We supply television studios with camera equipment and crews, and we build and maintain that equipment ourselves. Our crews need a robotic camera crane on a towed dolly. One operator must be able to fly the camera from a desk, or walk it by hand with zoom and focus under his fingers. The crane must replay stored moves and report its position to the graphics computer.

It works indoors on flat studio floors, sometimes at the edge of a stage, close to people and open microphones. Stop buttons are needed at the crane and at the desk. The arm must not fall if the power or any one part of its drive train fails. Two people rig it, and our own workshop repairs it.

The camera and its lens are up to 0.7 m long. They sit on a quick-release wedge adapter with 3/8-16 UNC screws. Lens accessories use 15 mm rods at 60 mm centres, and the zoom and focus controls clamp to 20 mm bars. This is a middle-priced product: cost matters, but less than steady pictures and easy repair.

| Need | Target or limit |
|---|---|
| Yearly volume | 40 |
| Camera payload | 18 kg |
| Reach, column to pan axis, arm level | at least 2.6 m |
| Lens height on a level floor | from 0.5 m or lower to 2.7 m or higher |
| Speed of swing, lift, pan and tilt | 60°/s |
| Swing from rest to full speed | 2 s at most |
| Travel of swing / pan / tilt | at least ±300° / ±160° / ±80° |
| Camera tilt drift as the arm rises | 1° at most |
| Doorway when towed | 1.3 m wide |
| Longest rigid piece in transport | 2.0 m |
| Mass without camera | 300 kg at most |
| Supply | 230 V, 600 W continuous |
| Noise | not heard by studio microphones |

---

**What 18 kg at the end of the arm does**

1. **Balance the arm.** I choose 2,550 mm from the lift pivot to the tip. The camera alone then loads the pivot with 18 × 9.81 × 2.55 = 450 N m. An unbalanced arm would need a drive for that plus the head, and would drop if it let go. Iron discs on a bar 1,000 mm behind the pivot carry the load instead, and the drive handles only the remainder and the acceleration.

2. **Make the balance adjustable.** Four 275 mm and four 190 mm discs balance about a 12 kg camera. A 190 mm disc weighs 5 kg, so it is worth 5 × 1,000 / 2,550 = 2 kg of camera. Two spare discs and a second seat for the trim weight bring the balance to about 17 kg. The last kilogram leaves about 28 N m on the drive.

3. **Worst case for the base.** Suppose the full camera is taken off a balanced arm. The 450 N m moves the centre of gravity by 450 / (250 × 9.81) = 0.18 m. The jacks stand 0.40 m either side of the column, so no outriggers are needed.

**A dolly that steers through doors and then stands still**

4. **Cross frame.** Four 50 × 90 × 2 mm steel box arms run diagonally to the wheels. A rectangular frame would need more joints for the same four corners. The width over the tyres is 1,142 mm, and about 1,220 mm at the full 20° of steering.

5. **Jacks inside the kingpins.** Each 30 mm kingpin is hollow and threaded M20 for a jack. Separate jacks would need four more brackets. A swing at 433 N m pushes the feet sideways with 433 / 0.57 = 760 N in total. Against 2.6 kN of weight that needs a friction of 0.29, so the feet have rubber soles.

6. **Column.** A 120 × 3 mm tube sees only 14 MPa from 450 N m. It is sized for stiffness, with four tall gussets.

**Keeping the camera level without another motor**

7. **Rope parallelogram.** A powered levelling joint would add mass at the tip, and a rigid link would be heavier than a rope. The head hangs 440 mm ahead of the tip, so it always pulls one way and a 6 mm wire rope is enough. Its pins lie 162 mm above and 18 mm behind their pivots. The head's moment is about 150 N m and the rope's shortest lever is 108 mm, at +55°. The pull is therefore 1.4 kN.

8. **Underslung head.** The tilt axis hangs 480 mm below the pan joint, which brings the lens close to the floor. At −14° the tilt axis is 404 mm high. The camera's far corners swing at about 355 mm, which leaves about 50 mm. A proximity switch reads a lobe on the saddle plate and lets the arm only creep below −14° or above +52°. Rubber pads end the travel at −35° and +55°. The extra travel is for stage edges.

**A boom that comes apart**

9. **Section.** The eight-sided aluminium extrusion is 100 × 133 mm with 3 mm walls. Its second moment is about 2.8 million mm⁴, so 18 kg bends the tip by about 5 mm. A round tube would not give the saddle plates flat sides to grip.

10. **Three lengths.** The tubes are 662, 1,324 and 1,642 mm long and join over inner sleeves. One piece would be 3.6 m.

**Four axes: torque needed and torque available**

11. **Swing and lift.** Each has a 400 W servo motor, a 3:1 belt and a 100:1 strain wave reducer. At 3,000 rpm this gives 10 rpm, or 60°/s. After losses the motor offers about 248 N m, so the reducer's 178 N m rated and 433 N m peak set the limit. An in-line lift motor would end about 292 mm from the centre, outside the side plate at 250 mm. It would also block the hollow shaft that the output encoder needs.

    - Swing: the estimated inertia is 480 kg m², and 480 × 1.05 / 433 = 1.2 s to full speed.
    - Swing bearing: 450 N m on its 147.5 mm pitch circle is 2 × 450 / 0.1475 = 6.1 kN. The weight above adds about 1 kN, against 76.8 kN static.
    - Lift: 28 N m remains at 18 kg with the spare discs on and the trim weight on its far seat, and 143 N m with neither.

12. **Holding the lift.** A 2 N m brake sits on the reducer's input, on the boom's side of the belt. Through 100:1 it holds about 200 N m if the belt breaks. It can't hold 450 N m, so a steel lock pin holds the boom while the camera is off.

13. **Pan and tilt.** Both use the same hub, size 20 reducer and frameless motor. They give 40 N m rated. A camera set 100 mm off balance needs 18 × 9.81 × 0.1 = 18 N m. Tilt has a brake. Pan turns about a vertical axis and needs none.

14. **Position.** An encoder on each output sees the error of belt and reducer, which the graphics computer would otherwise show.

**Power, silence and cables**

15. The 48 V supply is fanless and gives 600 W, or twice that for 5 s. The controller slows any move that asks for more than 24 A. It also has to reckon the mains draw from the currents and the supply's losses, and hold the average to 600 W; that limit isn't in the model yet. A resistor takes the braking energy.

16. Cables hang in loops across the joints instead of passing through slip rings, so a crew can change one in the studio. Loops on the floor allow a turn of swing either way. Each of the seven plugged power and control leads has its own coding key.

**Making 40 a year**

- Dolly and column: sawn box and tube, laser-cut plate and turned bosses in S235, welded and powder coated. The steering's bars are S355.
- Housing, nose and yoke: laser-cut 6061 plate and milled or turned 6061 blocks, bolted together. The housing's floor, cheeks and deck are also dowelled, to line up the bearing seats.
- Kingpins, axles, tip shaft and rope pins: turned steel. The lock pin is 42CrMo4 and the swing spindle 7075 aluminium.
- Boom and sleeves: two extrusion dies, then saw and drill.
- Discs: sand-cast iron, bored. Eleven per crane justify the patterns.
- Covers: laser-cut and bent 5052 sheet. Pads: laser-cut rubber.
- Bought: wheels, bearings, reducers, motors, brakes, encoders, drives, rope, monitor, joysticks and lens controls.

**Assembly and service**

1. Weld and coat the frame. Fit knuckles, kingpins, wheels, jacks and steering, then bolt on the column.
2. Build the housing on the bench with both drives and its electronics. Lift it onto the column and screw it on from below.
3. Lay the centre tube in the saddle, then add the rear and front tubes.
4. Fit one pair of large discs, then the head and the rope. Fit the second large pair, the camera, and then the small discs. Keep the boom pinned until it balances, and de-rig in reverse.
5. Fit the handles, control box, monitor, cables and console.

To change a belt, pin the boom and open the housing. Take off the encoder, with its shelf on the swing or the second brake on the lift, then unscrew the encoder rod that passes through the belt.

**Check against the brief**

- Volume: open for the extrusions. Forty cranes take 40 × 3.63 = 145 m of boom section and 40 × 1.08 = 43 m of sleeve section, and the mill's minimum run has to be asked for both. No other process needs more than 40 a year.
- Payload 18 kg: balanced to within 28 N m with both spare discs and the far trim seat in use. The tilt joint's own bearing also takes 23 × 9.81 × 0.2 = 45 N m of tipping from camera and cradle, which is to be tested.
- Arm held after a failure: met at rest for the power, the motor and the belt, as the lift brake's 200 N m exceeds the 143 N m left at 18 kg. Missed if the belt breaks as the boom falls at full speed: only 200 − 143 = 57 N m is left to stop it. With roughly the swing's 265 J it would need 265 / 57 = 4.6 rad, so it would run into its pads. Whether both brakes together stop a moving boom after a power cut has to be worked out. Missed also for the lift reducer and the trunnion it turns, since both brakes act through them and only the balance is left. Before release the boom needs a brake of its own on the side away from the reducer, which sets itself if the belt or either of these parts fails, stops a moving boom and holds more than the 143 N m above. Its size has to be worked out, and so does a sensor on the boom itself, since the lift encoder turns with that trunnion.
- Reach: met, 2,990 mm.
- Lens height: met, 0.43 m at −14° and 3.05 m at +52°.
- Speed: to be tested at full load. Swing and lift reach 60°/s at their motors' 3,000 rpm, with no margin. Pan and tilt need 1,000 rpm from theirs.
- Swing to full speed: about 1.2 s estimated, to be tested.
- Travel: ±355°, ±185° and ±95° by design. The stops asked for below may shorten these, but to no less than ±300°, ±160° and ±80°. The cable loops are to be tested at both ends.
- Tilt drift: about 0.4° estimated from rope stretch, to be tested.
- Doorway: met, also at full steering lock.
- Longest piece: met, 1,642 mm. The rope is longer but coils.
- Mass: about 250 kg estimated, or 260 kg with the spare discs, to be weighed with the added boom brake and the three added stops in place.
- Camera length: not shown for 0.7 m. The 0.69 m camera drawn tilts past the pan motor's cap with about 361 − 357 = 4 mm to spare, before any shift for balance. The yoke's leg has to be checked for the longest camera, and changed if it touches.
- People close by: not shown. Braked with 433 N m, a full-speed swing carries the camera another 0.61 × 2.99 = 1.8 m. A risk assessment must settle the clear distance or a lower speed before release.
- Camera fittings and stop buttons: met, with 15 mm rods at 60 mm and 20 mm bars. Rigging by two people, moving the arm by hand against its 300:1 gearing, replay and position report: to be tested.
- Supply: to be tested. The unit gives 600 W continuously and twice that for 5 s, and draws somewhat more from the mains. All four axes at rated torque and full speed, with the electronics, would take 21 A × 48 V = 1,000 W, so the average over a hard show has to be measured. The controller's limit on the average mains draw may slow a long run of hard moves.
- Noise, and sway in the picture after a move: to be tested.
- Cost: not costed.

Weak spots I accept: the rope's short lever turns its stretch into tilt. Heavy cameras take longer to rig because of the extra discs.

Pan and tilt have no hard stops, so their cables rely on the controller's limits. That stays open: both need end stops that act before the cables pull tight, with a trailing one on pan, which turns 370° in all.

The swing has no hard stop either, and a control fault could tear its 230 V lead. Before any crane goes out it needs a cushioned trailing stop between ±300° and ±355° that can catch it at full speed without dragging the dolly round on its feet. At full speed the swing carries 480 × 1.05² / 2 = 265 J. Braked with the 433 N m that the feet are reckoned for, it turns another 265 / 433 = 0.61 rad, or 35°, and the cushion takes twice that torque if the motor still drives. The cushion and the trailing link have to be worked out for this. The model doesn't yet include these three stops or the boom's own brake.

design.py (build123d, millimetres) builds the pieces and their assembly, and ends with product, the parts list, where each made piece names the folder of its shop programs. Its other words: bodies: what moves as one, the first standing still; joins: how the copies of a body hold; joints: a tree, each at 0 in the pose drawn; stops: copies that meet at the end of a range; loops: pins that close a linkage; couples: gears, screws, belts and cables; cables: drawn only; order: each copy with the way it comes from, and how far; show: about six seconds of the product at work; along: threaded on before the wire is fixed; beside: lies by the product; yearly: how many are made in a year; spec: the ratings, loads, sizes and flows of such a product; turn: leaves its place by turning; drives: what moves each axis; tools: tool points with their payload; unit: two parts of one bought reducer or screw; tolerances: datums, sizes and fits that matter, by piece. Part 1 of 7:

FILE: design.py
"""Robotic studio camera crane: towed dolly, column, drive housing, counterweighted boom, remote head and console."""

import math
from contextlib import contextmanager
from typing import NamedTuple

from build123d import *


# ---------------------------------------------------------------- sizes

DOLLY_HEADING = -45
SWING = 60
LIFT = 24
PAN = -34
TILT = -4

# Axes
PIVOT_Z = 1400
FRONT_ARM = 2550
REAR_ARM = 1000
LEVEL_X, LEVEL_ARM = -18, 162  # each rope pin from its pivot: the short sides of the levelling parallelogram
PAN_X = 440  # pan axis ahead of the tip pivot
TILT_DROP = 480  # tilt axis below the pan hub's face
LIFT_RANGE = (-35, 55)  # from stop pad to stop pad; all of it is used only at the edge of a stage
FLOOR_LIMIT = -14  # on a level floor the limit sensor ends the descent here, with the camera still clear at any tilt
TOP_LIMIT = 52  # and the rise here, short of the pads
SWING_RANGE = 355
PAN_RANGE = 185
TILT_RANGE = 95
PAYLOAD_KG = 18

# Stock sheet and plate
GA16, GA14, GA13, GA11 = 1.52, 1.9, 2.28, 3.04
COVER_R, BEND_R = 2, 4  # inside the bends of covers and of brackets
PLATE_5, PLATE_6, PLATE_8, PLATE_10, PLATE_13, PLATE_16, PLATE_19 = 4.76, 6.35, 7.94, 9.53, 12.7, 15.88, 19.05

# Dolly: x toward the tow handle, z from the floor
JACK_R = 570
ARM_ANGLES = (45, 135, 225, 315)
ARM_W, ARM_H, ARM_WALL, ARM_Z, ARM_START = 50, 90, 2, 155, 30
BOLT_SLEEVE, CROSS_SLEEVE = (20, 14), (12, 9)  # (outside, bore)
BASE_SIDE, BASE_T, BASE_BOLT_R = 290, PLATE_8, 180
BOSS_D, BOSS_FLAT = 68, 23
BUSH_D, BUSH_FLANGE_D, BUSH_FLANGE_T, BUSH_L = 34, 42, 2, 26
KINGPIN_D, KINGPIN_FLANGE_D, KINGPIN_FLANGE_T, KINGPIN_THREAD = 30, 60, 8, 40
KNUCKLE_R, KNUCKLE_T, KNUCKLE_REACH, WEB_X, WEB_T = 48, PLATE_8, 74, 60, PLATE_10
KNUCKLE_GAP = ARM_H / 2 + BUSH_FLANGE_T  # from the arm's middle to the lower knuckle plate, which carries it
KNUCKLE_PLAY = 0.6  # more under the upper one
LOCK_DOWEL_D, LOCK_DOWEL_L, LOCK_DOWEL_R, LOCK_DOWEL_DEPTH, LOCK_DOWEL_HOLE = 8, 24, 26, 16, 7.98
STEER_RANGE = 20
WHEEL_D, WHEEL_W, WHEEL_X, RIM_D, WHEEL_RIBS = 300, 64, 104, 256, 6
AXLE_D, WHEEL_BEARINGS = 25, (8, 44)  # bearings' places from the wheel's inner face
JACK_D, JACK_TOP, JACK_THREAD, FOOT_D, FOOT_H = 20, 355, 116, 115, 34
JACK_POINT_D, JACK_POINT_L, SOLE_T, THRUST_WASHER = 12, 12, 3, (24, 12.25, 1.5)  # the jack turns in its foot, on a washer (outside, bore, thickness)
TIE_EYE = (30, 87)  # the tie bar's pin on a steering arm
PIVOT_D, SHOULDER_L, LONG_SHOULDER_L, SHOULDER_THREAD = 11, 10, 16, 9  # DIN 923 M8 shoulder screws
BAR_T, TIE_T, TIE_W, TIE_BOSS_D, CROSS_BOLT_R = PLATE_10, PLATE_13, 38, 46, 465
BAR_PLAY = (SHOULDER_L - BAR_T) / 2
DRAWBAR_L, CLEVIS_DROP, CLEVIS_FLOOR, CLEVIS_NOSE = 300, 38.5, 15.5, 35
HANDLE_D, HANDLE_L, HANDLE_TAIL, TEE_D, TEE_L, TEE_GRIP_D, TEE_GRIP_L = 20, 690, 11, 25, 250, 29, 110
KINGPIN_XY = JACK_R * math.sqrt(0.5)
CROSS_X = CROSS_BOLT_R * math.sqrt(0.5)
STEER_ARM_Z = ARM_Z - KNUCKLE_GAP - KNUCKLE_T
TIE_Z = STEER_ARM_Z - (LONG_SHOULDER_L + TIE_T) / 2
DRAWBAR_Z, CROSS_Z = (TIE_Z - k * (BAR_T + BAR_PLAY) for k in (1, 2))
JACK_RISE = STEER_ARM_Z - KINGPIN_FLANGE_T - FOOT_H
JACK_END = FOOT_H - JACK_POINT_L

# Column
COLUMN_D, COLUMN_WALL, COLUMN_TOP = 120, 3, 812
COLUMN_FOOT = ARM_Z + ARM_H / 2 + BASE_T
FLANGE_D, FLANGE_T, FLANGE_PILOT, FLANGE_PCD = 236, PLATE_10, 100, 170
GUSSET_T, GUSSET_KNEE, GUSSET_TOP = PLATE_5, (152, 445), (86, 657)  # (radius, height)

# Swing bearing: z from the column's top
SLEW_BORE, SLEW_OD, SLEW_B, SLEW_PITCH, SLEW_INNER_PCD, SLEW_OUTER_PCD = 90, 210, 25, 147.5, 112, 187
SLEW_Z, SWING_BASE_H, COLLAR_D, COLLAR_RECESS, SPINDLE_D, SPINDLE_PCD, SPINDLE_Z, SPINDLE_FLANGE_T, SHIM_T = 18, 44, 146, 3, 60, 42, 13, 13, 1

# Housing: x along the boom, y to its left, z from the floor plate's underside
HOUSING_Z, HOUSING_X, HOUSING_RIGHT, HOUSING_H = 912, 88, -250, 572
FLOOR_T, CHEEK_T, CHEEK_Y, SIDE_T, DECK_Z, DECK_T, COVER_T, TRAY_T = PLATE_19, PLATE_16, 76, PLATE_10, 228, PLATE_10, GA14, GA13
AXIS_Z = PIVOT_Z - HOUSING_Z
CHEEK_OUT = CHEEK_Y + CHEEK_T
SIDE_IN = HOUSING_RIGHT + SIDE_T
DECK_TOP = DECK_Z + DECK_T
PEAK_TOP, PEAK_HALF, PEAK_R, PEAK_FOOT = 657, 27, 24, 520
PEAK_BAR_X, PEAK_BAR_Z, FORK_HALF, FORK_Z = (-35, -5), (606, 638), 19, (633.5, 662)  # the cross bar between the peaks, and the rope's fork on it
LIFT_HUB_R, WAIST_X = 80, 60  # the right cheek is round about the pivot
NECK_Y, LEDGE_T, ROOF_T = -125.5, PLATE_13, GA11  # above the display the drive bay stands back to here, and the hub shows beside it
WALL_TOP = HOUSING_H - ROOF_T
CARRIER_HOLES = (*((x, z) for x in (-2, 48) for z in (200, 240, 280)), *((-68, z) for z in (280, 300, 400)), (-8, 385), (-8, 400))
CARRIER_T = PLATE_8
CARRIER_Y = SIDE_IN + CARRIER_T
TRAY_X = -HOUSING_X - TRAY_T
BULGE_X, BULGE_Y, BULGE_Z, BULGE_FOOT, BULGE_END_T = -135, (-242, 50), (60, 178), (22, 220), PLATE_6
SOCKET_X, SOCKET_ZS, STOP_AT = -110, (61, 90, 119, 148, 177), (-106, 184)
STOP_STROKE, STOP_COLLAR_D, STOP_COLLAR_T = 6, 24, 5  # the collar keeps the pressed button clear of the tray's edge
VENT_YS, VENT_ZS = range(-222, -109, 14), (60, 500)
INLET_EARTH, FRAME_EARTH, SUPPLY_EARTH, BULGE_EARTH, CHEEK_EARTH = (60, 62), (68, 78), (24, 204), (20, 150), (-52, 116)
TOOTHED_T, TAG_T, TAG_L, TAG_BARREL = 0.5, 0.8, 18, 2.2  # an earth tag on its washer
BEZEL_T, BEZEL_TOP, DISPLAY_AT, DISPLAY_SIZE = 12, 400, (-160, 350), (110, 68)
ROUND_COVER_D, ROUND_COVER_L, ROUND_COVER_FLANGE = 108, 55, 128
MAINS_SWITCH_AT = (48, 125)
LOCK_D, LOCK_L, LOCK_DROP, LOCK_PARK = 13.5, 182, 100, 158  # the lock pin's bore and length, and its two places below the pivot
PAD_SIZE, PAD_XS, STOP_RIB_T, STOP_RIB_Y = (36, 19, 6), (130, -226), PLATE_19, 20  # the pads meet the boom's underside at these x
SENSOR_D, SENSOR_L, SENSOR_R, SENSOR_GAP, SENSOR_NUT = 12, 45, 82, 2.5, (18, 6)  # the limit sensor, and its nut (across flats, height)
NOTCH_HALF, NOTCH_OVERRUN = 14, 9  # the saddle is cut away so far to each side of the sensor's path, and so many degrees past its end
CLEAT_X, CLEAT_ZS, CLEAT_OUT, CLEAT_T, CLEAT_FOOT_T = 45, (324, 396), 72, PLATE_13, 8
CLIP_AT, CLIP_BORE, CLIP_W, CLIP_T, CLIP_TAB = (-90, 30), 20, 15, 2.5, 24  # the clip that grips the hanging cables
SUPPLY_AT, SUPPLY_SIZE = (-104, 119), (220, 100, 40)
BOARD_SIZE, BOARD_HOLES, BOARD_T, BOARD_YS, BOARD_Z, STANDOFF_L = (124, 112), (112, 100), 1.6, (-166, 0), 158, 10
DRIVE_XS, DRIVE_Z, DRIVE_SIZE = (-24, 48), 335, (66, 124, 26)
RELAY_AT, RELAY_SIZE = (60, 208), (45, 80, 40)
CONVERTER_AT, CONVERTER_SIZE = (-18, 175), (70, 90, 24)
RESISTOR_AT, RESISTOR_SIZE = (38, 66), (90, 42, 14)
TRAY_HOLES, TRAY_HOLE_D, CHEEK_HOLES, CHEEK_HOLE_D = ((-215, 48), (20, 48)), 38, ((-66, 122), (66, 122)), 24  # cable ways

# Each lead has a connector of its own, as (poles, angle of its coding key, rating), so that no plug fits another lead's socket
CONNECTORS = {"Tracking": (5, 45, "3 A"), "Console": (12, 90, "3 A"), "Box": (6, 135, "5 A"), "Handles": (7, 180, "5 A"), "Lens": (8, 225, "5 A"),
              "Head": (8, 270, "two power poles of 16 A"), "Mains": (3, 315, "for mains, 250 V 10 A")}

# Where the cables plug into each board
PLUG_H, TERMINAL_H, TERMINAL_MOUTH = 7, 4, 5
POWER_PLUGS = {"supply": (-38, -46), "head": (-14, -46), "converter": (10, -46), "resistor": (34, -46), "swing drive": (-24, 46), "lift drive": (0, 46)}
CONTROL_PLUGS = {"tracking": (-34, -44), "console": (-10, -44), "box": (12, -44), "head": (34, -44), "stop": (-34, -28), "relay": (-10, -28), "swing encoder": (34, -28),
                 "drives": (-42, -6), "lift encoder": (-42, 10), "display": (-42, 26), "supply": (38, 42)}
LENS_PLUGS = {"lens": (13, 30), "loom": (-13, 30), "pan drive": (14, -27), "tilt drive": (-14, -27)}
LENS_PEGS = [(LENS_PLUGS[name][0] + du, LENS_PLUGS[name][1] + 2.32) for name, half in (("lens", 3.85), ("loom", 2.35)) for du in (-half, half)]  # of the Micro-Fit side-entry connectors
BOX_PLUGS = {"housing": (40, 0), "handles": (70, 0), "screen": (-8, 0), "lamps": (-74, 0)}
CONSOLE_PLUGS = {"crane": (0, -46), "screen": (28, -46), "lamps": (56, -46), "stop": (-26, -46), "knobs": (-48, -46), "switch": (-70, -46), "left joystick": (-80, -8), "right joystick": (80, -8)}


class Reducer(NamedTuple):
    """A hollow strain wave unit; z = 0 is the flange's lower face, and the output looks up."""

    name: str
    od: float
    flange: float
    pcd: float
    screw: float
    body: float
    depth: float
    out_z: float
    length: float
    bore: float
    shaft: float
    out_d: float
    out_pcd: float
    out_count: int
    out_screw: float
    in_d: float
    in_pcd: float
    in_screw: float
    recess: float  # in the output's face
    rise: float  # the recess's depth, and the output's height over the housing

    @property
    def in_z(self):
        return self.out_z + 1 - self.length


class Brake(NamedTuple):
    """A hollow brake that stands on z = 0; two lugs on its disc slide in slots in the end of a hollow hub."""

    name: str
    d: float
    bore: float
    pcd: float
    hub_bore: float


# Drives
BIG = Reducer("high-torque hollow strain wave reducer, size 32, 100 to 1, 178 N m rated, 433 N m peak, output with a dowel hole", 147, 11, 132, 5, 115, 32.5, 25, 65.5, 36, 44, 97, 72, 12, 5, 54, 45, 4, 56, 3)
SMALL = Reducer("strain wave reducer, hollow unit 20, 100 to 1, 40 N m, bore 21", 95, 8, 84, 3, 74, 25.5, 19, 51.5, 21, 26, 62, 46, 8, 4, 34, 27.5, 3, 31, 1)
REDUCTION, PILOT_L = 100, 2.5
TILT_BRAKE = Brake("hollow spring-applied brake 1 N m, 24 V, bore 38 with two lugs, 64 x 15", 64, 38, 56, 34)
LIFT_BRAKE = Brake("hollow spring-applied brake 2 N m, 24 V, bore 30 with two lugs, 80 x 15", 80, 30, 72, 20)
BRAKE_L, BRAKE_LUG_W, BRAKE_SLOT_W, BRAKE_SLOT_DEPTH, BRAKE_FLANGE_T, BRAKE_PILLAR_GRID = 15, 6, 6.35, 8.5, 6, (100, 136)
BELT_PITCH, BELT_W, BELT_BACK, BELT_LAND, BELT_Z = 5, 15, 1.168, 0.572, -46.5  # HTD 5M
BELT_TOOTH = ((0.58, 1.942), (1.069, 1.608), (1.436, 0.969), (1.8, 0))
PULLEY_TEETH, PINION_TEETH, SWING_BELT_TEETH, LIFT_BELT_TEETH, PULLEY_FACE, PULLEY_RIM = 60, 20, 120, 165, 17, 1.5
MOTOR_SIDE, MOTOR_L, MOTOR_PCD, MOTOR_PILOT, MOTOR_SHAFT, MOTOR_BELT_Z, MOTOR_PLUGS = 60, 150, 70, 50, 14, 25.5, (-60, -135)
MOTOR_PLATE_T, PILLAR_GRID = PLATE_8, (40, 90)
ENCODER_D, ENCODER_H, ENCODER_HUB, ENCODER_BORE, ENCODER_EARS, ENCODER_SHELF_Z = 50, 18, 8, 12, 59, 95
ROD_D, ROD_THREAD, ROD_SEAT_L, SHORT_ROD_L, LONG_ROD_L = 13, (-10, -2), 45, 135, 201
SHAFT_RECESS = 2  # in each output piece, over the end of the reducer's hollow shaft
TRUNNION_D, TRUNNION_PILOT, JOURNAL_D, JOURNAL_BEARING_D, JOURNAL_BEARING_B, JOURNAL_Y, JOURNAL_FLOAT = 110, 30, 50, 72, 12, 77.5, 1.2

# Boom: x forward from the pivot
BOOM_HALF = ((35, -65), (50, -52), (50, 32), (20, 68))  # half of the section, (y, z)
BOOM_Y, BOOM_TOP, BOOM_BOTTOM = 50, 68, -65
BOOM_WALL, BOOM_R, SLEEVE_PLAY, SLEEVE_WALL = 3, 4, 0.3, 8
JOINT_XS, RING_T, JOINT_SCREW_XS = (-380, 950), PLATE_6, (30, 90)
TAIL_END, TIP_END = -REAR_ARM - 45, FRONT_ARM + 45
REAR_SLEEVE, CORE_SLEEVE, FRONT_SLEEVE = (-612, -256), (-250, 152), (790, 1110)
SADDLE_T, SADDLE_X, SADDLE_SCREW_X, SADDLE_SCREW_ZS = PLATE_10, 140, 125, (15, -34)
INNER_Y = BOOM_Y - BOOM_WALL - SLEEVE_PLAY  # outer faces of the plates inside the tube's ends
TIP_PLATE_T, TAIL_PLATE_T, INNER_PLATE_Z = PLATE_16, PLATE_13, (-48, 29)
TIP_SHAFT_D, TIP_SEAT_D = 20, 41.98  # for 6004 bearings
BAR_D, BAR_L, BAR_COLLAR_D, BAR_COLLAR_T = 30, 580, 80, 18
# The discs drawn balance 12 kg; each medium disc more or less is worth 2 kg, and the trim weight on its far seat 0.6 kg
BIG_DISC, MID_DISC, TRIM_DISC, DISC_BORE = (275, 40), (190, 28), (180, 18), 31  # (diameter, thickness)
LOCK_COLLAR_D, LOCK_COLLAR_T = 58, 20
ARM_HUB_R, ARM_LUG, ARM_SLIT, LEVER_Y, LEVER_L = 24, (14, -38), 3, -29, 65  # each handle's slit clamp
TRIM_X, TRIM_STUD_L = -212, 18
FAR_TRIM_X, RIVET_NUT_D, RIVET_NUT_THREAD = -780, 11, (-16.4, -8.4)  # the trim weight's second seat
NAME_PLATE_AT, NAME_PLATE_SIZE = (1640, -8), (840, 60)
GRIP_Y, GRIP_SLANTS, GRIP_OFFSET, GRIP_START, DEMAND_L, GRIP_L, GRIP_D, GRIP_ROD_D = 234, (63, 51), 108, -28, 92, 128, 32, 20
DEMAND_SCREW_Z, FOCUS_WHEEL_D, FOCUS_WHEEL_Z, FOCUS_HUB_D = 84, 60, (16, 74), 36
DEMAND_PLUGS, DEMAND_PLUG_L = ((-10, 19), (16, -18)), 62
BOX_ROD_X, BOX_ROD_Z, BOX_ROD_D, BOX_ROD_END, BOX_ROD_DIMPLE, BOX_Y, BOX_TILT = -570, 88, 20, 22, 3, -226, 11
BARREL_D, BARREL_L, BARREL_FLAT, BARREL_BORE_L = 42, 104, 18, 44
MONITOR_AT, MONITOR_Y, MONITOR_SIZE, BRACKET_W = (-337, 12), 173, (200, 156, 30), 40
MONITOR_PIVOT_Z, MONITOR_TILT, MONITOR_YOKE_W, MONITOR_PIN, FRICTION_WASHER = 93, 50, 36, (11.5, 3), (16, 6.4, 1)  # the stop pin (radius, diameter) and the washer (outside, bore, thickness)
MONITOR_PIN_DEPTH, MONITOR_SOCKET_YS = 6, (50, 75)
RAIL_X, RAIL_H, RAIL_T, RAIL_HOLE_XS, RAIL_HOLE_Z = (-526, -305), 28, PLATE_19, range(-493, -360, 33), 84
RAIL_CLAMP_SIZE, RAIL_CLAMP_Z, RAIL_PLAY = (40, 40), (-11, 24), 0.35
STAR_KNOBS = {"Small star knob": (40, RAIL_HOLE_XS[0]), "Star knob": (63, RAIL_HOLE_XS[2])}  # (diameter, place)
ROD_BLOCK_W, JOINT_CAP_L = 34, 110
STRAP_XS, STRAP_W, STRAP_T, LOOM_D = (480, 2105), 20, 1.5, 8
LEVEL_PIN_D, EYE_D, EYE_W, ROPE_D, TURNBUCKLE_X, TURNBUCKLE_L, THIN_NUT_T = 16, 26, 11.6, 6, 2330, 130, 4
SPACER_START = EYE_W / 2 + 0.2

# Control box: x to the viewer's right, y up, z out of the face
BOX_W, BOX_H, BOX_D, BOX_WALL, BOX_FACE = 240, 175, 55, 8, 9
BOX_SCREEN_AT, BOX_SCREEN = (14, 23), (144, 92)
KEY_ROWS, LIT_KEY_XS, DARK_KEY_XS, BOX_LAMPS = (-45, -67), (48, 70, 92), (-52, -30, -8, 14), ((-103, 63), (-93, 63), (-83, 63))
BOX_BOARD_AT, BOX_BOARD_SIZE, BOX_BOARD_HOLES, BOX_SPACER = (12, -56), (192, 42), ((-74, -43), (-74, -69), (31, -56), (103, -56)), 4
BOX_SOCKET_XS, BOX_SOCKET_Z = (52, 82), -38
KEY_SIDE, KEY_H = 14, 16.7

# Nose: level, with its origin on the tip pivot
NOSE_Y, NOSE_T, NOSE_BACK, NOSE_END, NOSE_CHAMFER, HOOD_FOOT = 52, PLATE_6, -50, 265, 16, 124
BEAM_START, BEAM_Z, BEAM_H, BEAM_WALL, BEAM_FLOOR, PAN_FLOOR = 165, 132, 44, 6, 4, 10
NOSE_TOP = BEAM_Z + BEAM_H
ROPE_SLOT = (-12, 18)  # in the hood: (front end, width)

# Pan and tilt joints: z as for their reducer
HUB_D, HUB_T, HUB_TAIL, HUB_TAIL_W, YOKE_Z = 125, 43, 110, 80, (-38, -5)
OUTPUT_D, OUTPUT_Z, OUTPUT_PCD = 104, 31, 78
CAN_D, CAN_SPIGOT_D, CAN_STEP, CAN_END, CAN_FLOOR, CAN_PCD, CAP_END, CAP_RIM_D = 92, 88, -78, -88, 5, 80, -119, 78
STATOR_D, STATOR_BORE, STATOR_Z, STACK_L, WINDING_L, ROTOR_BORE = 70, 51, -60, 10, 5, 40
CODE_RING_L, READ_HEAD_T, READ_HEAD_ARC = 8, 4, (-70, -10)  # the rotor's own encoder
WAY_R, WAY_Z = 40.5, -31.5  # cable way through can and hub
TILT_Y, KNEE_START, KNEE_DROP, YOKE_SIDE_T, YOKE_START = 217, 205, 87, PLATE_8, 58
LOOM_ARM_Z, LOOM_ARM_L, LOOM_ARM_T, LEG_CLIP_Z = -232, 74, PLATE_8, -364  # the arm and the clip that lead the cables down the leg
YOKE_SOCKET_Z, LENS_BOARD_Z, LENS_BOARD_SIZE, LENS_BOARD_HOLES, HEAD_DRIVE_ZS, HEAD_DRIVE_SIZE = -118, -176, (70, 76), (60, 66), (-243, -297), (70, 46, 18)

# Cradle: x along the lens, origin on the tilt axis
UPRIGHT_Y, UPRIGHT_T, CRADLE_X, UPRIGHT_Z, SHELF_T, SHELF_END = OUTPUT_Z - TILT_Y, PLATE_10, 55, 122, PLATE_13, 55
CAMERA_PLATE_L, CAMERA_PLATE_W, CAMERA_PLATE_T, CAMERA_SCREW_X = 400, 80, PLATE_10, 120
ADAPTER_H, WEDGE = 22, ((16, 0), (20, -8))  # a quick-release tripod adapter, and the half section of the camera's wedge
LENS_ROD_D, LENS_ROD_PITCH, LENS_ROD_L, LENS_BLOCK_X = 15, 60, 160, 184  # the 15 mm lightweight rod standard
PLATE_Z = SHELF_T - UPRIGHT_Z
CAMERA_Z = PLATE_Z + CAMERA_PLATE_T
LENS_MOUNT, LENS_L, LENS_GEAR_D, LENS_GEAR_ZS, LENS_GEAR_W, LENS_PINION_D = (70, 122), 272, 94, (138, 168), 8, 28  # the B4 mount's flange from the adapter's foot, and the zoom and focus gears
LENS_DRIVE_X, RECEIVER_X = (19, 61), 66  # along the rods, from their block
CAMERA_BACK, FIBRE_AT = -296, (-328, 24, 178)
# The camera's body from its back to the mount, as (x, half width, bottom, top, corner radius)
CAMERA_ROWS = ((CAMERA_BACK, 54, 32, 222, 16), (-280, 62, 24, 232, 20), (-190, 62, 24, 232, 24), (-60, 60, 24, 226, 28), (30, 56, 24, 214, 28), (62, 48, 46, 192, 30))

# Console: origin in the middle of the screen, on the top face
CONSOLE_AT, CONSOLE_YAW, CONSOLE_T, CONSOLE_DEPTH, CONSOLE_FOOT = (-8, -2318, 670), 31, 12.7, 45, 5
CONSOLE_HALF = ((100, -189, 25), (148, -236, 22), (263, -182, 22), (258, 48, 20), (108, 72, 10), (85, 60, 10))
CONSOLE_END_X, CONSOLE_Y, CONSOLE_POST = 224, (-172, 48), (119, 38)
CONSOLE_SCREEN, RECESS_DEPTH, SEAM_Y = (154, 91), 4, -55
CONSOLE_SEAMS = (((-108, 74), (-94, SEAM_Y)), ((-228, SEAM_Y), (228, SEAM_Y)), ((108, 74), (94, SEAM_Y)))
CONSOLE_KEYS = (*((x, y) for y in (-130, -154) for x in range(-58, 63, 24)), (-7, -81), (14, -81), (35, -81), (62, -81), (62, -105))
JOYSTICK_AT, DIAL_AT, CONSOLE_STOP_AT, CONSOLE_SWITCH_AT = (132, -145), (-46, -92), (-153, 18), (-191, -78)
CONSOLE_KNOBS, CONSOLE_LAMPS = ((-187, -25), (-153, -25), (-119, -25)), ((115, 24), (144, 24), (173, 24))
STOP_WELL, KNOB_RECESS, KNOB_RANGE = (30, 7), (25, 2), 150  # (width, depth)
POT_FLAT = 1.5  # from the axis: a 6 mm D shaft is 4.5 across its flat
STICK_D, STICK_BALL_D, STICK_PIVOT_Z, STICK_RANGE, STICK_TWIST = 8, 22, -10, 18, 30
KEY_RECESSES = ((-70, 74, -166, -119), (-19, 47, -115, -69), (51, 74, -115, -69), (-69, -23, -115, -69), (-205, -177, -95, -61))
CONSOLE_BOARD_AT, CONSOLE_BOARD_SIZE, CONSOLE_BOARD_HOLES, CONSOLE_SPACER = (0, -116), (184, 104), ((-86, -44), (-86, 44), (86, -44), (86, 44), (16.5, -47)), 6
CASE_SIZE, CASE_Y, WALL_PLUG_AT = (600, 520), -215, (1150, -1330)
RACK_FLOOR, SPARE_DISC_XS = 128, (-120, 120)  # two spare medium discs lie in the rack

# Screws; each one without a lock nut or a hand grip goes in with medium thread locker
PITCH = {2: 0.4, 2.5: 0.45, 3: 0.5, 4: 0.7, 5: 0.8, 6: 1, 8: 1.25, 10: 1.5, 12: 1.75, 16: 2, 20: 2.5}
CLEARANCE = {3: 3.4, 4: 4.5, 5: 5.5, 6: 6.6, 8: 9, 10: 11, 12: 13.5}
COUNTERBORE = {3: 6.5, 4: 8, 5: 10, 6: 11, 8: 14, 10: 18}
CAP, BUTTON, SUNK, HEX, SET = "ISO4762", "ISO7380", "ISO10642", "ISO4017", "ISO4026"
CAP_HEAD = {3: 5.5, 4: 7, 5: 8.5, 6: 10, 8: 13, 10: 16}
BUTTON_HEAD = {3: 5.7, 4: 7.6, 5: 9.5, 6: 10.5, 8: 14}
HEX_KEY = {3: 2.5, 4: 3, 5: 4, 6: 5, 8: 6, 10: 8}
SMALL_KEY = {3: 2, 4: 2.5, 5: 3, 6: 4, 8: 5}
HEXAGON = {4: (7, 2.8, 3.2, 5), 8: (13, 5.3, 6.8, 9.2), 12: (18, 7.5, 10.8, 14.4)}  # across flats, bolt head, nut, nut with its insert
WASHER = {5: (5.3, 10, 1), 6: (6.4, 12, 1.6), 8: (8.4, 16, 1.6), 12: (13, 24, 2.5)}
PANEL_THREAD, PANEL_PITCH = 16, 1  # sockets, stop buttons and switches


# ---------------------------------------------------------------- drawing aids

FORE, AFT, LEFT, RIGHT, UP, DOWN = (1, 0, 0), (-1, 0, 0), (0, 1, 0), (0, -1, 0), (0, 0, 1), (0, 0, -1)
CUT = Mode.SUBTRACT
STANDING = (Align.CENTER, Align.CENTER, Align.MIN)


def level(z):
    return Plane.XY.offset(z)


def side(y):
    """The plane at y, drawn in (x, z)."""
    return Plane.XZ.offset(-y)


def across(x):
    """The plane at x, drawn in (y, z)."""
    return Plane.YZ.offset(x)


def polar(radius, degrees):
    return radius * math.cos(math.radians(degrees)), radius * math.sin(math.radians(degrees))


def circle_of(pcd, count, start=0):
    return [polar(pcd / 2, start + 360 * k / count) for k in range(count)]


def grid(dx, dy, at=(0, 0)):
    return [(at[0] + i * dx / 2, at[1] + j * dy / 2) for i in (-1, 1) for j in (-1, 1)]


def mirrored(half):
    """A whole outline from its half at positive u."""
    return [*half, *((-u, *rest) for u, *rest in half[::-1])]


def shifted(points, by, closed=True):
    """The polyline that runs beside the given one, so far to its left."""
    corners, out = [Vector(p[0], p[1]) for p in points], []
    for k, corner in enumerate(corners):
        before, after = (corner - corners[k - 1]).normalized(), (corners[(k + 1) % len(corners)] - corner).normalized()
        if not closed:
            before, after = after if k == 0 else before, before if k == len(corners) - 1 else after
        step = Vector(-before.Y - after.Y, before.X + after.X) * (by / (1 + before.dot(after)))
        out.append((corner.X + step.X, corner.Y + step.Y))
    return out


def outline(points, plane=Plane.XY):
    """A sketch through corners (u, v) or (u, v, radius)."""
    with BuildSketch(plane) as sketch:
        with BuildLine():
            Polyline([p[:2] for p in points], close=True)
        make_face()
        for u, v, radius in (p for p in points if len(p) == 3 and p[2]):
            fillet(sketch.vertices().sort_by_distance((u, v, 0))[0], radius)
    return sketch.sketch


def panel(u0, u1, v0, v1, radius=0, plane=Plane.XY):
    return outline([(u0, v0, radius), (u1, v0, radius), (u1, v1, radius), (u0, v1, radius)], plane)


def window(size, at=(0, 0), radius=0, plane=Plane.XY):
    return panel(at[0] - size[0] / 2, at[0] + size[0] / 2, at[1] - size[1] / 2, at[1] + size[1] / 2, radius, plane)


def slot(start, end, width, plane=Plane.XY):
    with BuildSketch(plane) as sketch:
        SlotCenterPoint(((start[0] + end[0]) / 2, (start[1] + end[1]) / 2), end, width)
    return sketch.sketch


def strip(points, thickness, radius, plane):
    """The section of a bent sheet that lies to the left of a polyline."""
    far, near_r, far_r = shifted(points, thickness, closed=False), [0], [0]
    for a, b, c in zip(points, points[1:], points[2:]):
        toward_sheet = (b[0] - a[0]) * (c[1] - b[1]) > (b[1] - a[1]) * (c[0] - b[0])
        near_r.append(radius + thickness * toward_sheet)
        far_r.append(radius + thickness * (not toward_sheet))
    return outline([(*p, r) for p, r in (*zip(points, [*near_r, 0]), *list(zip(far, [*far_r, 0]))[::-1])], plane)


def turned(*corners):
    """The half section of a round piece through corners (diameter, z) or (diameter, z, chamfer)."""
    points, out = [Vector(c[0] / 2, c[1]) for c in corners], []
    for k, (corner, point) in enumerate(zip(corners, points)):
        neighbours = (points[k - 1], points[(k + 1) % len(points)])
        out += [point + (n - point).normalized() * corner[2] for n in neighbours] if len(corner) == 3 else [point]
    return outline([(p.X, p.Y) for p in out], Plane.XZ)


def facing(way, points):
    """Places at the points, each with its z along way."""
    x_dir = FORE if abs(way[0]) < 0.9 else LEFT
    return [Plane(tuple(p), x_dir=x_dir, z_dir=way).location for p in points]


def at_height(z, points):
    return [(u, v, z) for u, v in points]


def at_side(y, points):
    return [(u, y, v) for u, v in points]


def at_end(x, points):
    return [(x, u, v) for u, v in points]


def pegs(d, length, way, points, mode=Mode.ADD):
    """Cylinders that start at the points and run along way."""
    with Locations(*facing(way, points)):
        Cylinder(d / 2, length, align=STANDING, mode=mode)


def holes(d, depth, way, points):
    pegs(d, depth, way, points, CUT)


def seat(d, depth, way, point, lead=0.5):
    """A bore with a lead-in at its mouth."""
    with Locations(*facing(tuple(-Vector(way)), [point])):
        CounterSinkHole(d / 2, d / 2 + lead, depth, 90)


def block(x0, x1, y0, y1, z0, z1, mode=Mode.ADD):
    with Locations(((x0 + x1) / 2, (y0 + y1) / 2, (z0 + z1) / 2)):
        Box(abs(x1 - x0), abs(y1 - y0), abs(z1 - z0), mode=mode)


class Screws(NamedTuple):
    """Like screws that join the same pieces. Each place lies under a head and looks out; grip is the length before the thread begins."""

    kind: str
    d: float
    length: float
    grip: float
    places: list
    sunk: float = 0

    def moved(self, frame):
        return self._replace(places=[frame * place for place in self.places])

    def within(self, frame):
        return self.moved(frame.inverse())


def clearance(*rows):
    """Cuts the holes that the screws pass through, with their countersinks and counterbores."""
    for row in rows:
        with Locations(*row.places):
            Cylinder(CLEARANCE[row.d] / 2, row.grip, rotation=(180, 0, 0), align=STANDING, mode=CUT)
            if row.kind == SUNK:
                Cone(1.12 * row.d, CLEARANCE[row.d] / 2, 1.12 * row.d - CLEARANCE[row.d] / 2, rotation=(180, 0, 0), align=STANDING, mode=CUT)
            if row.sunk:
                Cylinder(COUNTERBORE[row.d] / 2, row.sunk, align=STANDING, mode=CUT)


def thread_depth(row):
    return row.length - row.grip + 1.5 * PITCH[row.d]


def tapped(*rows, through=0):
    """Cuts the screws' threads: blind, with the tap drill's hole beyond, or through a wall of that thickness."""
    for row in rows:
        with Locations(*(place * Pos(0, 0, -row.grip) * Rot(180, 0, 0) for place in row.places)):
            Cylinder(row.d / 2, through or thread_depth(row), align=STANDING, mode=CUT)
            if not through:
                Cylinder(round(row.d - PITCH[row.d] + 0.01, 1) / 2, thread_depth(row) + 2 * PITCH[row.d], align=STANDING, mode=CUT)


class Dowels(NamedTuple):
    """Hardened pins across a joint. Each place lies in the joint's face, and looks into the piece that the pin is pressed into, so deep."""

    d: float
    length: float
    depth: float
    places: list

    @property
    def tight(self):
        return round(self.d - 0.02, 2)

    @property
    def sliding(self):
        return round(self.d + 0.02, 2)

    def moved(self, frame):
        return self._replace(places=[frame * place for place in self.places])


def tight_holes(*rows):
    for row in rows:
        with Locations(*row.places):
            Cylinder(row.tight / 2, row.depth + 4, align=STANDING, mode=CUT)


def sliding_holes(*rows):
    for row in rows:
        with Locations(*row.places):
            Cylinder(row.sliding / 2, row.length - row.depth + 4, rotation=(180, 0, 0), align=STANDING, mode=CUT)


def thread(d, start, end, male=False, pitch=None):
    return {"male": male, "d": d, "pitch": pitch or PITCH[d], "from": list(start), "to": list(end)}


def threads_for(row, depth=None):
    """The tapped holes that a bought piece has for these screws."""
    return [thread(row.d, *((place * Pos(0, 0, -row.grip - z)).position for z in (0, depth or thread_depth(row)))) for place in row.places]


# ---------------------------------------------------------------- frames and screw patterns


def belt_centres(teeth):
    """The distance between pulley and pinion for a belt of so many teeth."""
    r1, r2 = (n * BELT_PITCH / (2 * math.pi) for n in (PULLEY_TEETH, PINION_TEETH))
    centres = teeth * BELT_PITCH / 2
    for _ in range(12):
        a = math.asin((r1 - r2) / centres)
        centres = (teeth * BELT_PITCH - r1 * (math.pi + 2 * a) - r2 * (math.pi - 2 * a)) / (2 * math.cos(a))
    return centres


def belt_point(teeth, s, h):
    """The point s along the belt from the top of the pulley, and h outside its pitch line."""
    r1, r2 = (n * BELT_PITCH / (2 * math.pi) for n in (PULLEY_TEETH, PINION_TEETH))
    centres = belt_centres(teeth)
    a = math.asin((r1 - r2) / centres)
    run, wrap = centres * math.cos(a), r2 * (math.pi - 2 * a)
    if s < run:
        return (r1 + h) * math.sin(a) + s * math.cos(a), (r1 + h) * math.cos(a) - s * math.sin(a)
    if s < run + wrap:
        x, y = polar(r2 + h, math.degrees(math.pi / 2 - a - (s - run) / r2))
        return centres + x, y
    if s < 2 * run + wrap:
        return centres + (r2 + h) * math.sin(a) - (s - run - wrap) * math.cos(a), -(r2 + h) * math.cos(a) - (s - run - wrap) * math.sin(a)
    return polar(r1 + h, math.degrees(a - math.pi / 2 - (s - 2 * run - wrap) / r1))


def belt_phase(teeth, wheel_x):
    """The angle at which a belt tooth lies on the pulley or pinion at wheel_x."""
    points = [belt_point(teeth, (k + 0.5) * BELT_PITCH, 0) for k in range(teeth)]
    x, y = max(points) if wheel_x else min(points)
    return math.degrees(math.atan2(y, x - wheel_x))


def handle_angle():
    """The tow handle leans back until its grips lie on the column's two front gussets."""
    knee, top = (Vector((r + GUSSET_T / 2) * math.sqrt(0.5), z) for r, z in (GUSSET_KNEE, GUSSET_TOP))
    normal = Vector(top.Y - knee.Y, knee.X - top.X).normalized()
    gap = normal.dot(Vector(HANDLE_PIN[0], HANDLE_PIN[2]) - knee)
    return math.degrees(math.atan2(normal.Y, normal.X) + math.acos((TEE_GRIP_D / 2 - gap) / HANDLE_L))


def output_screws(kind, unit, length, grip, sunk=0):
    return Screws(kind, unit.out_screw, length, grip, facing(UP, at_height(unit.out_z + grip, circle_of(unit.out_pcd, unit.out_count))), sunk)


def input_screws(unit, length, grip):
    return Screws(CAP, unit.in_screw, length, grip, facing(DOWN, at_height(unit.in_z - grip, circle_of(unit.in_pcd, 6))))


def brake_screws(brake, length, grip):
    return Screws(SUNK, 3, length, grip, facing(DOWN, at_height(-grip, circle_of(brake.pcd, 3, 60))))


DOLLY = Rot(0, 0, DOLLY_HEADING)
COLUMN_HEAD = DOLLY * Pos(0, 0, COLUMN_TOP)
HOUSING = Rot(0, 0, SWING) * Pos(0, 0, HOUSING_Z)
BOOM = HOUSING * Pos(0, 0, AXIS_Z) * Rot(0, -LIFT, 0)
ROPE = HOUSING * Pos(LEVEL_X, 0, AXIS_Z + LEVEL_ARM) * Rot(0, -LIFT, 0)
NOSE = BOOM * Pos(FRONT_ARM, 0, 0) * Rot(0, LIFT, 0)
PAN_OUTPUT = Pos(PAN_X, 0, BEAM_Z - OUTPUT_Z)  # in the nose
YOKE = NOSE * PAN_OUTPUT * Rot(0, 0, PAN)
PAN_UNIT = Rot(0, 0, -90)  # in the yoke; a hub's tail lies along its x
TILT_UNIT = Plane((0, -TILT_Y, -TILT_DROP), x_dir=UP, z_dir=LEFT).location
CRADLE = YOKE * Pos(0, 0, -TILT_DROP) * Rot(0, -TILT, 0)
TILT_OUTPUT = Plane((0, -TILT_Y, 0), x_dir=UP, z_dir=LEFT).location  # in the cradle
CONSOLE = Pos(*CONSOLE_AT) * Rot(0, 0, CONSOLE_YAW)

# Dolly
HANDLE_PIN = (CROSS_X + DRAWBAR_L, 0, DRAWBAR_Z + BAR_T + CLEVIS_DROP)
TIE_X, TIE_Y = KINGPIN_XY + TIE_EYE[1], KINGPIN_XY + TIE_EYE[0]
KINGPIN_SCREWS = Screws(CAP, 5, 16, KINGPIN_FLANGE_T, facing(DOWN, at_height(-KINGPIN_FLANGE_T, circle_of(45, 3))))  # from the lower plate's underside
AXLE_END = WHEEL_BEARINGS[1] + 11.5
WHEEL_CAP_SCREWS = Screws(BUTTON, 4, 12, 5.5, facing(UP, at_height(AXLE_END + 5.5, circle_of(14, 3))))
FOOT_THREAD = Screws(CAP, 8, SHOULDER_THREAD, 0, facing(DOWN, [(0, 0, JACK_END)]))
CLEVIS_SCREWS = Screws(CAP, 6, 20, BAR_T, facing(DOWN, at_height(-CLEVIS_DROP - BAR_T, [(-8, 0), (23, 0)])))

# Swing bearing, from the column's top
COLLAR_Z = SLEW_Z + SLEW_B
COLLAR_TOP = HOUSING_Z - COLUMN_TOP + COLLAR_RECESS
FLANGE_SCREWS = Screws(CAP, 10, 25, FLANGE_T, facing(DOWN, at_height(-FLANGE_T, circle_of(FLANGE_PCD, 8, 22.5))))
SLEW_OUTER_SCREWS = Screws(CAP, 8, 30, SLEW_B - 8.6, facing(UP, at_height(COLLAR_Z - 8.6, circle_of(SLEW_OUTER_PCD, 12))), sunk=8.6)
SLEW_INNER_SCREWS = Screws(CAP, 8, 60, COLLAR_TOP - COLLAR_Z - 16, facing(UP, at_height(COLLAR_TOP - 16, circle_of(SLEW_INNER_PCD, 12, 15))), sunk=16)
DUST_RING_SCREWS = Screws(BUTTON, 4, 10, GA13, facing(UP, at_height(SWING_BASE_H + GA13, circle_of(223, 6, 15))))
SPINDLE_SCREWS = Screws(CAP, 8, 30, SHIM_T + SPINDLE_Z + 4, facing(DOWN, at_height(-4, circle_of(SPINDLE_PCD, 4))))
SPINDLE_DOWELS = Dowels(10, 30, 15, facing(UP, at_height(SPINDLE_Z + SHIM_T, circle_of(SPINDLE_PCD, 4, 45))))  # they carry the swing torque

# Boom drives: each reducer in the housing, and each motor on its reducer
SWING_UNIT = Plane((0, 0, FLOOR_T + BIG.flange), x_dir=RIGHT, z_dir=DOWN).location
LIFT_UNIT = Plane((0, -CHEEK_OUT - BIG.flange, AXIS_Z), x_dir=DOWN, z_dir=LEFT).location
SWING_MOTOR = SWING_UNIT * Pos(belt_centres(SWING_BELT_TEETH), 0, BELT_Z - MOTOR_BELT_Z)
LIFT_MOTOR = LIFT_UNIT * Pos(belt_centres(LIFT_BELT_TEETH), 0, BELT_Z + MOTOR_BELT_Z) * Rot(180, 0, 0)
LIFT_MOTOR_Z = LIFT_MOTOR.position.Z
SWING_PILLAR_L = MOTOR_BELT_Z - BELT_Z + BIG.flange - MOTOR_PLATE_T
LIFT_PILLAR_L = BIG.flange - BELT_Z - MOTOR_BELT_Z
SPINDLE_TOP = HOUSING_Z - COLUMN_TOP + FLOOR_T + BIG.flange - BIG.out_z
SPINDLE_UNIT = Pos(0, 0, SPINDLE_TOP + BIG.out_z) * Rot(180, 0, 0)  # the swing reducer's output, from the column's top
BIG_FLANGE = facing(DOWN, at_height(0, circle_of(BIG.pcd, 12)))
SWING_UNIT_SCREWS = Screws(CAP, 5, 40, BIG.flange + FLOOR_T - COLLAR_RECESS, BIG_FLANGE).moved(SWING_UNIT)
LIFT_UNIT_SCREWS = Screws(CAP, 5, 25, BIG.flange, BIG_FLANGE).moved(LIFT_UNIT)
SPINDLE_OUTPUT_SCREWS = output_screws(CAP, BIG, 20, SPINDLE_FLANGE_T).moved(SPINDLE_UNIT)
PULLEY_SCREWS = input_screws(BIG, 10, 6)
BRAKE_HUB_SCREWS = input_screws(BIG, 16, PULLEY_SCREWS.grip + BRAKE_FLANGE_T)
BRAKE_PLATE = Plane((0, NECK_Y - SIDE_T - LIFT_PILLAR_L - MOTOR_PLATE_T, AXIS_Z), x_dir=DOWN, z_dir=RIGHT).location
LIFT_BRAKE_SCREWS = brake_screws(LIFT_BRAKE, 12, MOTOR_PLATE_T)
BRAKE_PILLAR_SCREWS = Screws(CAP, 5, 50, 1 + MOTOR_PLATE_T + LIFT_PILLAR_L, facing(UP, at_height(1, grid(*BRAKE_PILLAR_GRID))))
OUTPUT_DOWELS = Dowels(6, 36, 9, facing(DOWN, [(42, 0, BIG.out_z)])).moved(Rot(0, 0, 45))  # the pilots centre the trunnion; one diamond pin keys it, and bears the peak lift torque if the screws slip
MOTOR_SCREWS = Screws(CAP, 5, 16, 8, facing(DOWN, at_height(-8, circle_of(MOTOR_PCD, 4, 45))))
SWING_PILLAR_SCREWS = Screws(CAP, 5, 100, 1 + MOTOR_PLATE_T + SWING_PILLAR_L, facing(DOWN, at_height(-1, grid(*PILLAR_GRID)))).moved(SWING_MOTOR)
LIFT_PILLAR_SCREWS = Screws(CAP, 5, 55, 1 + MOTOR_PLATE_T + LIFT_PILLAR_L, facing(UP, at_height(1 + MOTOR_PLATE_T, grid(*PILLAR_GRID)))).moved(LIFT_MOTOR)
ENCODER_SCREWS = Screws(CAP, 3, 6, 2, facing(UP, at_height(2, circle_of(ENCODER_EARS, 2, 90))))
SWING_ENCODER = Pos(0, 0, ENCODER_SHELF_Z + GA11) * Rot(0, 0, 90)
LIFT_ENCODER = Plane((0, HOUSING_RIGHT, AXIS_Z), x_dir=DOWN, z_dir=RIGHT).location
ENCODER_SHELF_SCREWS = Screws(BUTTON, 4, 12, GA11, facing(LEFT, at_side(GA11 - CHEEK_Y, [(-22, 118), (22, 118)])))

# Housing
RIGHT_CHEEK_SCREWS = Screws(CAP, 8, 25, FLOOR_T - 9, facing(DOWN, at_height(9, [(x, -CHEEK_Y - CHEEK_T / 2) for x in (-77, 77)])), sunk=9)
LEFT_CHEEK_SCREWS = Screws(SUNK, 6, 30, CHEEK_T, facing(LEFT, at_side(CHEEK_OUT, [(x, FLOOR_T / 2) for x in (-74, -50, 50, 74)])))
DECK_SCREWS = [Screws(SUNK, 5, 25, CHEEK_T, facing(way, at_side(way[1] * CHEEK_OUT, [(x, DECK_Z + DECK_T / 2) for x in (-60, 60)]))) for way in (RIGHT, LEFT)]
# The cheeks butt on milled edges, and dowels keep their two bearing seats in line
RIGHT_CHEEK_DOWELS = Dowels(6, 36, 18, facing(UP, at_height(FLOOR_T, [(x, -CHEEK_Y - CHEEK_T / 2) for x in (-65, 65)])))

LEFT_CHEEK_DOWELS = Dowels(6, 36, 21, facing(RIGHT, at_side(CHEEK_Y, [(x, FLOOR_T / 2) for x in (-62, 62)])))
DECK_DOWELS = [Dowels(4, 28, 13, facing(way, [(0, -way[1] * CHEEK_Y, DECK_Z + DECK_T / 2)])) for way in (LEFT, RIGHT)]
PAD_SEATS = [Pos(0, 0, AXIS_Z) * Rot(0, -angle, 0) * Pos(x, 0, BOOM_BOTTOM - PAD_SIZE[2]) for angle, x in zip(LIFT_RANGE, PAD_XS)]
STOP_RIBS = [Pos(0, y, 0) for y in (-STOP_RIB_Y, STOP_RIB_Y)]
STOP_RIB_SCREWS = Screws(SUNK, 6, 20, DECK_T, facing(DOWN, at_height(DECK_Z, [(-40, 0), (50, 0)])))
LOBE_ANGLE = (TOP_LIMIT - FLOOR_LIMIT) / 2  # the saddle's lobe covers the sensor between the two limits
NOTCH_ANGLE = LOBE_ANGLE + FLOOR_LIMIT - LIFT_RANGE[0] + NOTCH_OVERRUN  # and the notch beside it leaves the sensor bare as far as the pads
SENSOR = Pos(0, -BOOM_Y - SADDLE_T - SENSOR_GAP, AXIS_Z) * Rot(0, -FLOOR_LIMIT - LOBE_ANGLE, 0) * facing(RIGHT, [(0, 0, -SENSOR_R)])[0]
CLEAT_POSTS = [Pos(CLEAT_X, CHEEK_OUT, z) for z in CLEAT_ZS]
CLEAT_POST_SCREWS = Screws(BUTTON, 5, 16, CLEAT_FOOT_T, facing(LEFT, at_side(CLEAT_FOOT_T, [(0, -20), (0, 20)])))
CLEAT_BAR_SCREW = Screws(BUTTON, 5, 16, PLATE_8, facing(LEFT, [(0, CLEAT_OUT + PLATE_8, 0)]))
CLIP = Pos(CLIP_AT[0], CHEEK_OUT + CLIP_T + CLIP_BORE / 2, CLIP_AT[1])
CLIP_SCREW = Screws(BUTTON, 6, 10, CLIP_T, facing(LEFT, [(CLIP_TAB, -CLIP_BORE / 2, 0)]))
SIDE_EDGE, NECK_EDGE, RIGHT_EDGE, LEFT_EDGE, BULGE_SCREW_YS = HOUSING_RIGHT + SIDE_T / 2, NECK_Y - SIDE_T / 2, -CHEEK_Y - CHEEK_T / 2, CHEEK_Y + CHEEK_T / 2, (-226, -104, 30)
SENSOR_WAY = (60, BEZEL_TOP + 16)  # for the limit sensor's lead
LEDGE_SCREWS = Screws(CAP, 5, 55, SIDE_T - NECK_Y - CHEEK_OUT, facing(RIGHT, at_side(NECK_Y - SIDE_T, [(x, BEZEL_TOP - LEDGE_T / 2) for x in (-70, -52, 52, 70)])))
ROOF_SCREWS = Screws(SUNK, 3, 10, ROOF_T, facing(UP, at_height(HOUSING_H, [(x, y) for x in (-60, 0, 60) for y in (SIDE_EDGE, NECK_EDGE)])))
SIDE_SCREWS = Screws(BUTTON, 4, 30, FLOOR_T, facing(DOWN, at_height(0, [(x, SIDE_EDGE) for x in (-68, 0, 68)])))
CARRIER_SCREWS = Screws(SUNK, 4, 16, SIDE_T, facing(RIGHT, at_side(HOUSING_RIGHT, CARRIER_HOLES)))
FRONT_COVER_SCREWS = Screws(BUTTON, 3, 8, COVER_T, facing(FORE, at_end(HOUSING_X + COVER_T, [(SIDE_EDGE, 547), (NECK_EDGE, 547), (RIGHT_EDGE, 380), (RIGHT_EDGE, 250), (SIDE_EDGE, 250), (SIDE_EDGE, 28), (LEFT_EDGE, 28), (LEFT_EDGE, 215), (-104, 10)])))
REAR_COVER_SCREWS = Screws(BUTTON, 3, 8, COVER_T, facing(AFT, at_end(-HOUSING_X - COVER_T, [(y, z) for y in (SIDE_EDGE, NECK_EDGE) for z in (427, 547)])))
BEZEL_SCREWS = Screws(BUTTON, 3, 12, 7, facing(AFT, at_end(-HOUSING_X - 7, [(y, z) for y in (SIDE_EDGE, RIGHT_EDGE) for z in (250, 388)])))
TRAY_SCREWS = Screws(BUTTON, 3, 8, TRAY_T, facing(AFT, at_end(TRAY_X, [(y, z) for y in (SIDE_EDGE, LEFT_EDGE) for z in (30, 215)])))
BULGE_SCREWS = Screws(BUTTON, 3, 10, TRAY_T + COVER_T, facing(AFT, at_end(TRAY_X - COVER_T, [*((y, 10) for y in BULGE_SCREW_YS), *((y, DECK_Z + DECK_T / 2) for y in (RIGHT_EDGE, BULGE_SCREW_YS[2]))])))
BULGE_END_SCREWS = Screws(BUTTON, 3, 6, COVER_T, facing(AFT, at_end(BULGE_X, [(y, z) for y in (BULGE_Y[0] + BULGE_END_T / 2, BULGE_Y[1] - BULGE_END_T / 2) for z in (81, 157)])))
ROUND_COVER_SCREWS = Screws(CAP, 3, 12, 6, facing(UP, at_height(6, circle_of(118, 4, 45))))
BEARING_CAP = Plane((0, CHEEK_OUT, AXIS_Z), x_dir=FORE, z_dir=LEFT).location
BEARING_CAP_SCREWS = Screws(SUNK, 4, 12, 4, facing(UP, at_height(4, circle_of(86, 4, 45))))
SWITCH_PLATE = Plane((MAINS_SWITCH_AT[0], CHEEK_OUT, MAINS_SWITCH_AT[1]), x_dir=FORE, z_dir=LEFT).location
SWITCH_PLATE_SCREWS = Screws(BUTTON, 3, 8, GA14, facing(UP, at_height(GA14, grid(30, 84))))
SUPPLY = Plane((TRAY_X, *SUPPLY_AT), x_dir=LEFT, z_dir=AFT).location
SUPPLY_SCREWS = Screws(BUTTON, 4, 8, TRAY_T, facing(DOWN, at_height(-TRAY_T, grid(170, 70))))
BOARDS = [Plane((TRAY_X + STANDOFF_L, y, BOARD_Z), x_dir=LEFT, z_dir=FORE).location for y in BOARD_YS]
DISPLAY = Plane((-HOUSING_X, *DISPLAY_AT), x_dir=RIGHT, z_dir=AFT).location
DRIVES = [Plane((x, CARRIER_Y, DRIVE_Z), x_dir=AFT, z_dir=LEFT).location for x in DRIVE_XS]
RELAY = Plane((RELAY_AT[0], CARRIER_Y, RELAY_AT[1]), x_dir=AFT, z_dir=LEFT).location
CONVERTER, RESISTOR = (Plane((x, CHEEK_Y, z), x_dir=FORE, z_dir=RIGHT).location for x, z in (CONVERTER_AT, RESISTOR_AT))
CHEEK_TAG = Plane((CHEEK_EARTH[0], CHEEK_Y, CHEEK_EARTH[1]), x_dir=AFT, z_dir=RIGHT).location
CHEEK_TAG_SCREW = Screws(BUTTON, 4, 8, TOOTHED_T + TAG_T, facing(UP, [(0, 0, TOOTHED_T + TAG_T)]))
DRIVE_SCREWS = Screws(SUNK, 4, 16, CARRIER_T, facing(DOWN, at_height(-CARRIER_T, grid(44, 76))))
RELAY_SCREWS = Screws(SUNK, 4, 16, CARRIER_T, facing(DOWN, at_height(-CARRIER_T, grid(28, 40))))
CONVERTER_SCREWS = Screws(SUNK, 3, 20, CHEEK_T, facing(DOWN, at_height(-CHEEK_T, grid(56, 70))))
RESISTOR_SCREWS = Screws(SUNK, 3, 20, CHEEK_T, facing(DOWN, at_height(-CHEEK_T, [(-36, 0), (36, 0)])))
PEAK_PIN = (LEVEL_X, AXIS_Z + LEVEL_ARM)
PEAK_SCREWS = [Screws(SUNK, 6, 30, CHEEK_T, facing(way, at_side(way[1] * CHEEK_OUT, [(sum(PEAK_BAR_X) / 2 + x, PEAK_BAR_Z[0] + z) for x, z in ((-8, 8), (8, 8), (0, 23))]))) for way in (RIGHT, LEFT)]


def screen_screws(size):
    """Four screws from behind, through the ears of a screen with a window of that size."""
    return Screws(CAP, 3, 6, 2, facing(DOWN, at_height(-2, grid(size[0] + 18, size[1] - 16))))


def board_screws(points, spacer=0):
    """Screws through a board that lies on z = 0, and through the spacers under it."""
    return Screws(BUTTON, 3, 6 + spacer, BOARD_T + spacer, facing(UP, at_height(BOARD_T, points)))


# Boom
SADDLES = [Plane((0, way[1] * BOOM_Y, 0), x_dir=FORE if way == RIGHT else AFT, z_dir=way).location for way in (RIGHT, LEFT)]
TRUNNION_END = CHEEK_OUT + BIG.flange - BIG.out_z - BOOM_Y  # the reducer's output face, from the boom's side
TRUNNION_SCREWS = Screws(SUNK, 5, 35, TRUNNION_END, facing(DOWN, at_height(0, circle_of(BIG.out_pcd, BIG.out_count))))
TRUNNION_DOWELS = OUTPUT_DOWELS.moved(Pos(0, 0, TRUNNION_END + BIG.out_z) * Rot(180, 0, 0))
JOURNAL_SCREWS = TRUNNION_SCREWS._replace(length=20, grip=SADDLE_T)
SADDLE_SCREWS = Screws(CAP, 8, 25, 1.6 + SADDLE_T + BOOM_WALL + SLEEVE_PLAY, facing(UP, at_height(1.6 + SADDLE_T, [(x, z) for x in (-SADDLE_SCREW_X, SADDLE_SCREW_X) for z in SADDLE_SCREW_ZS])))
TUBE_GRIP = BOOM_WALL + SLEEVE_PLAY
CAP_LINE = shifted(mirrored(BOOM_HALF)[2:6], -GA11, closed=False)
SLOPE = Vector(0, BOOM_HALF[3][1] - BOOM_HALF[2][1], BOOM_HALF[2][0] - BOOM_HALF[3][0]).normalized()
CAP_SPOT = Vector(0, *BOOM_HALF[2]) * 0.5 + Vector(0, *BOOM_HALF[3]) * 0.5 + SLOPE * GA11
JOINT_CAP_SCREWS = Screws(BUTTON, 6, 14, GA11 + TUBE_GRIP, [place for s in (-1, 1) for place in facing((0, s * SLOPE.Y, SLOPE.Z), [(x, s * CAP_SPOT.Y, CAP_SPOT.Z) for x in (-JOINT_SCREW_XS[0], JOINT_SCREW_XS[0])])])
JOINT_SCREWS = Screws(BUTTON, 6, 10, TUBE_GRIP, facing(DOWN, [(s * x, 0, BOOM_BOTTOM) for x in JOINT_SCREW_XS for s in (-1, 1)]))
JOINT_ROWS = [[row.moved(Pos(x, 0, 0)) for row in (JOINT_CAP_SCREWS, JOINT_SCREWS)] for x in JOINT_XS]
TIP_PLATES = [Plane((FRONT_ARM, way[1] * INNER_Y, 0), x_dir=FORE, z_dir=way).location for way in (RIGHT, LEFT)]
TIP_PLATE_HOLES = grid(50, 38, (-135, 0))
TIP_PLATE_SCREWS = Screws(BUTTON, 6, 16, TUBE_GRIP, facing(UP, at_height(TUBE_GRIP, TIP_PLATE_HOLES)))
TAIL_PLATES = [Plane((-REAR_ARM, way[1] * INNER_Y, 0), x_dir=AFT, z_dir=way).location for way in (RIGHT, LEFT)]
BAR_COLLAR_SCREWS = Screws(CAP, 6, 25, TUBE_GRIP + 11, facing(UP, at_height(TUBE_GRIP + 11, circle_of(56, 4, 45))), sunk=BAR_COLLAR_T - 11)
END_PLATE_ZS = (-16, 16)
END_PLATES = [Plane((x, 0, 0), x_dir=way, z_dir=out).location for x, way, out in ((TAIL_END, RIGHT, AFT), (TIP_END, LEFT, FORE))]
END_PLATE_SCREWS = Screws(BUTTON, 4, 10, GA11, facing(UP, at_height(GA11, [(y, z) for y in (-40, 40) for z in END_PLATE_ZS])))
STUD = Screws(CAP, 10, 16, 0, [Pos()])  # on each handle rod and bar knob
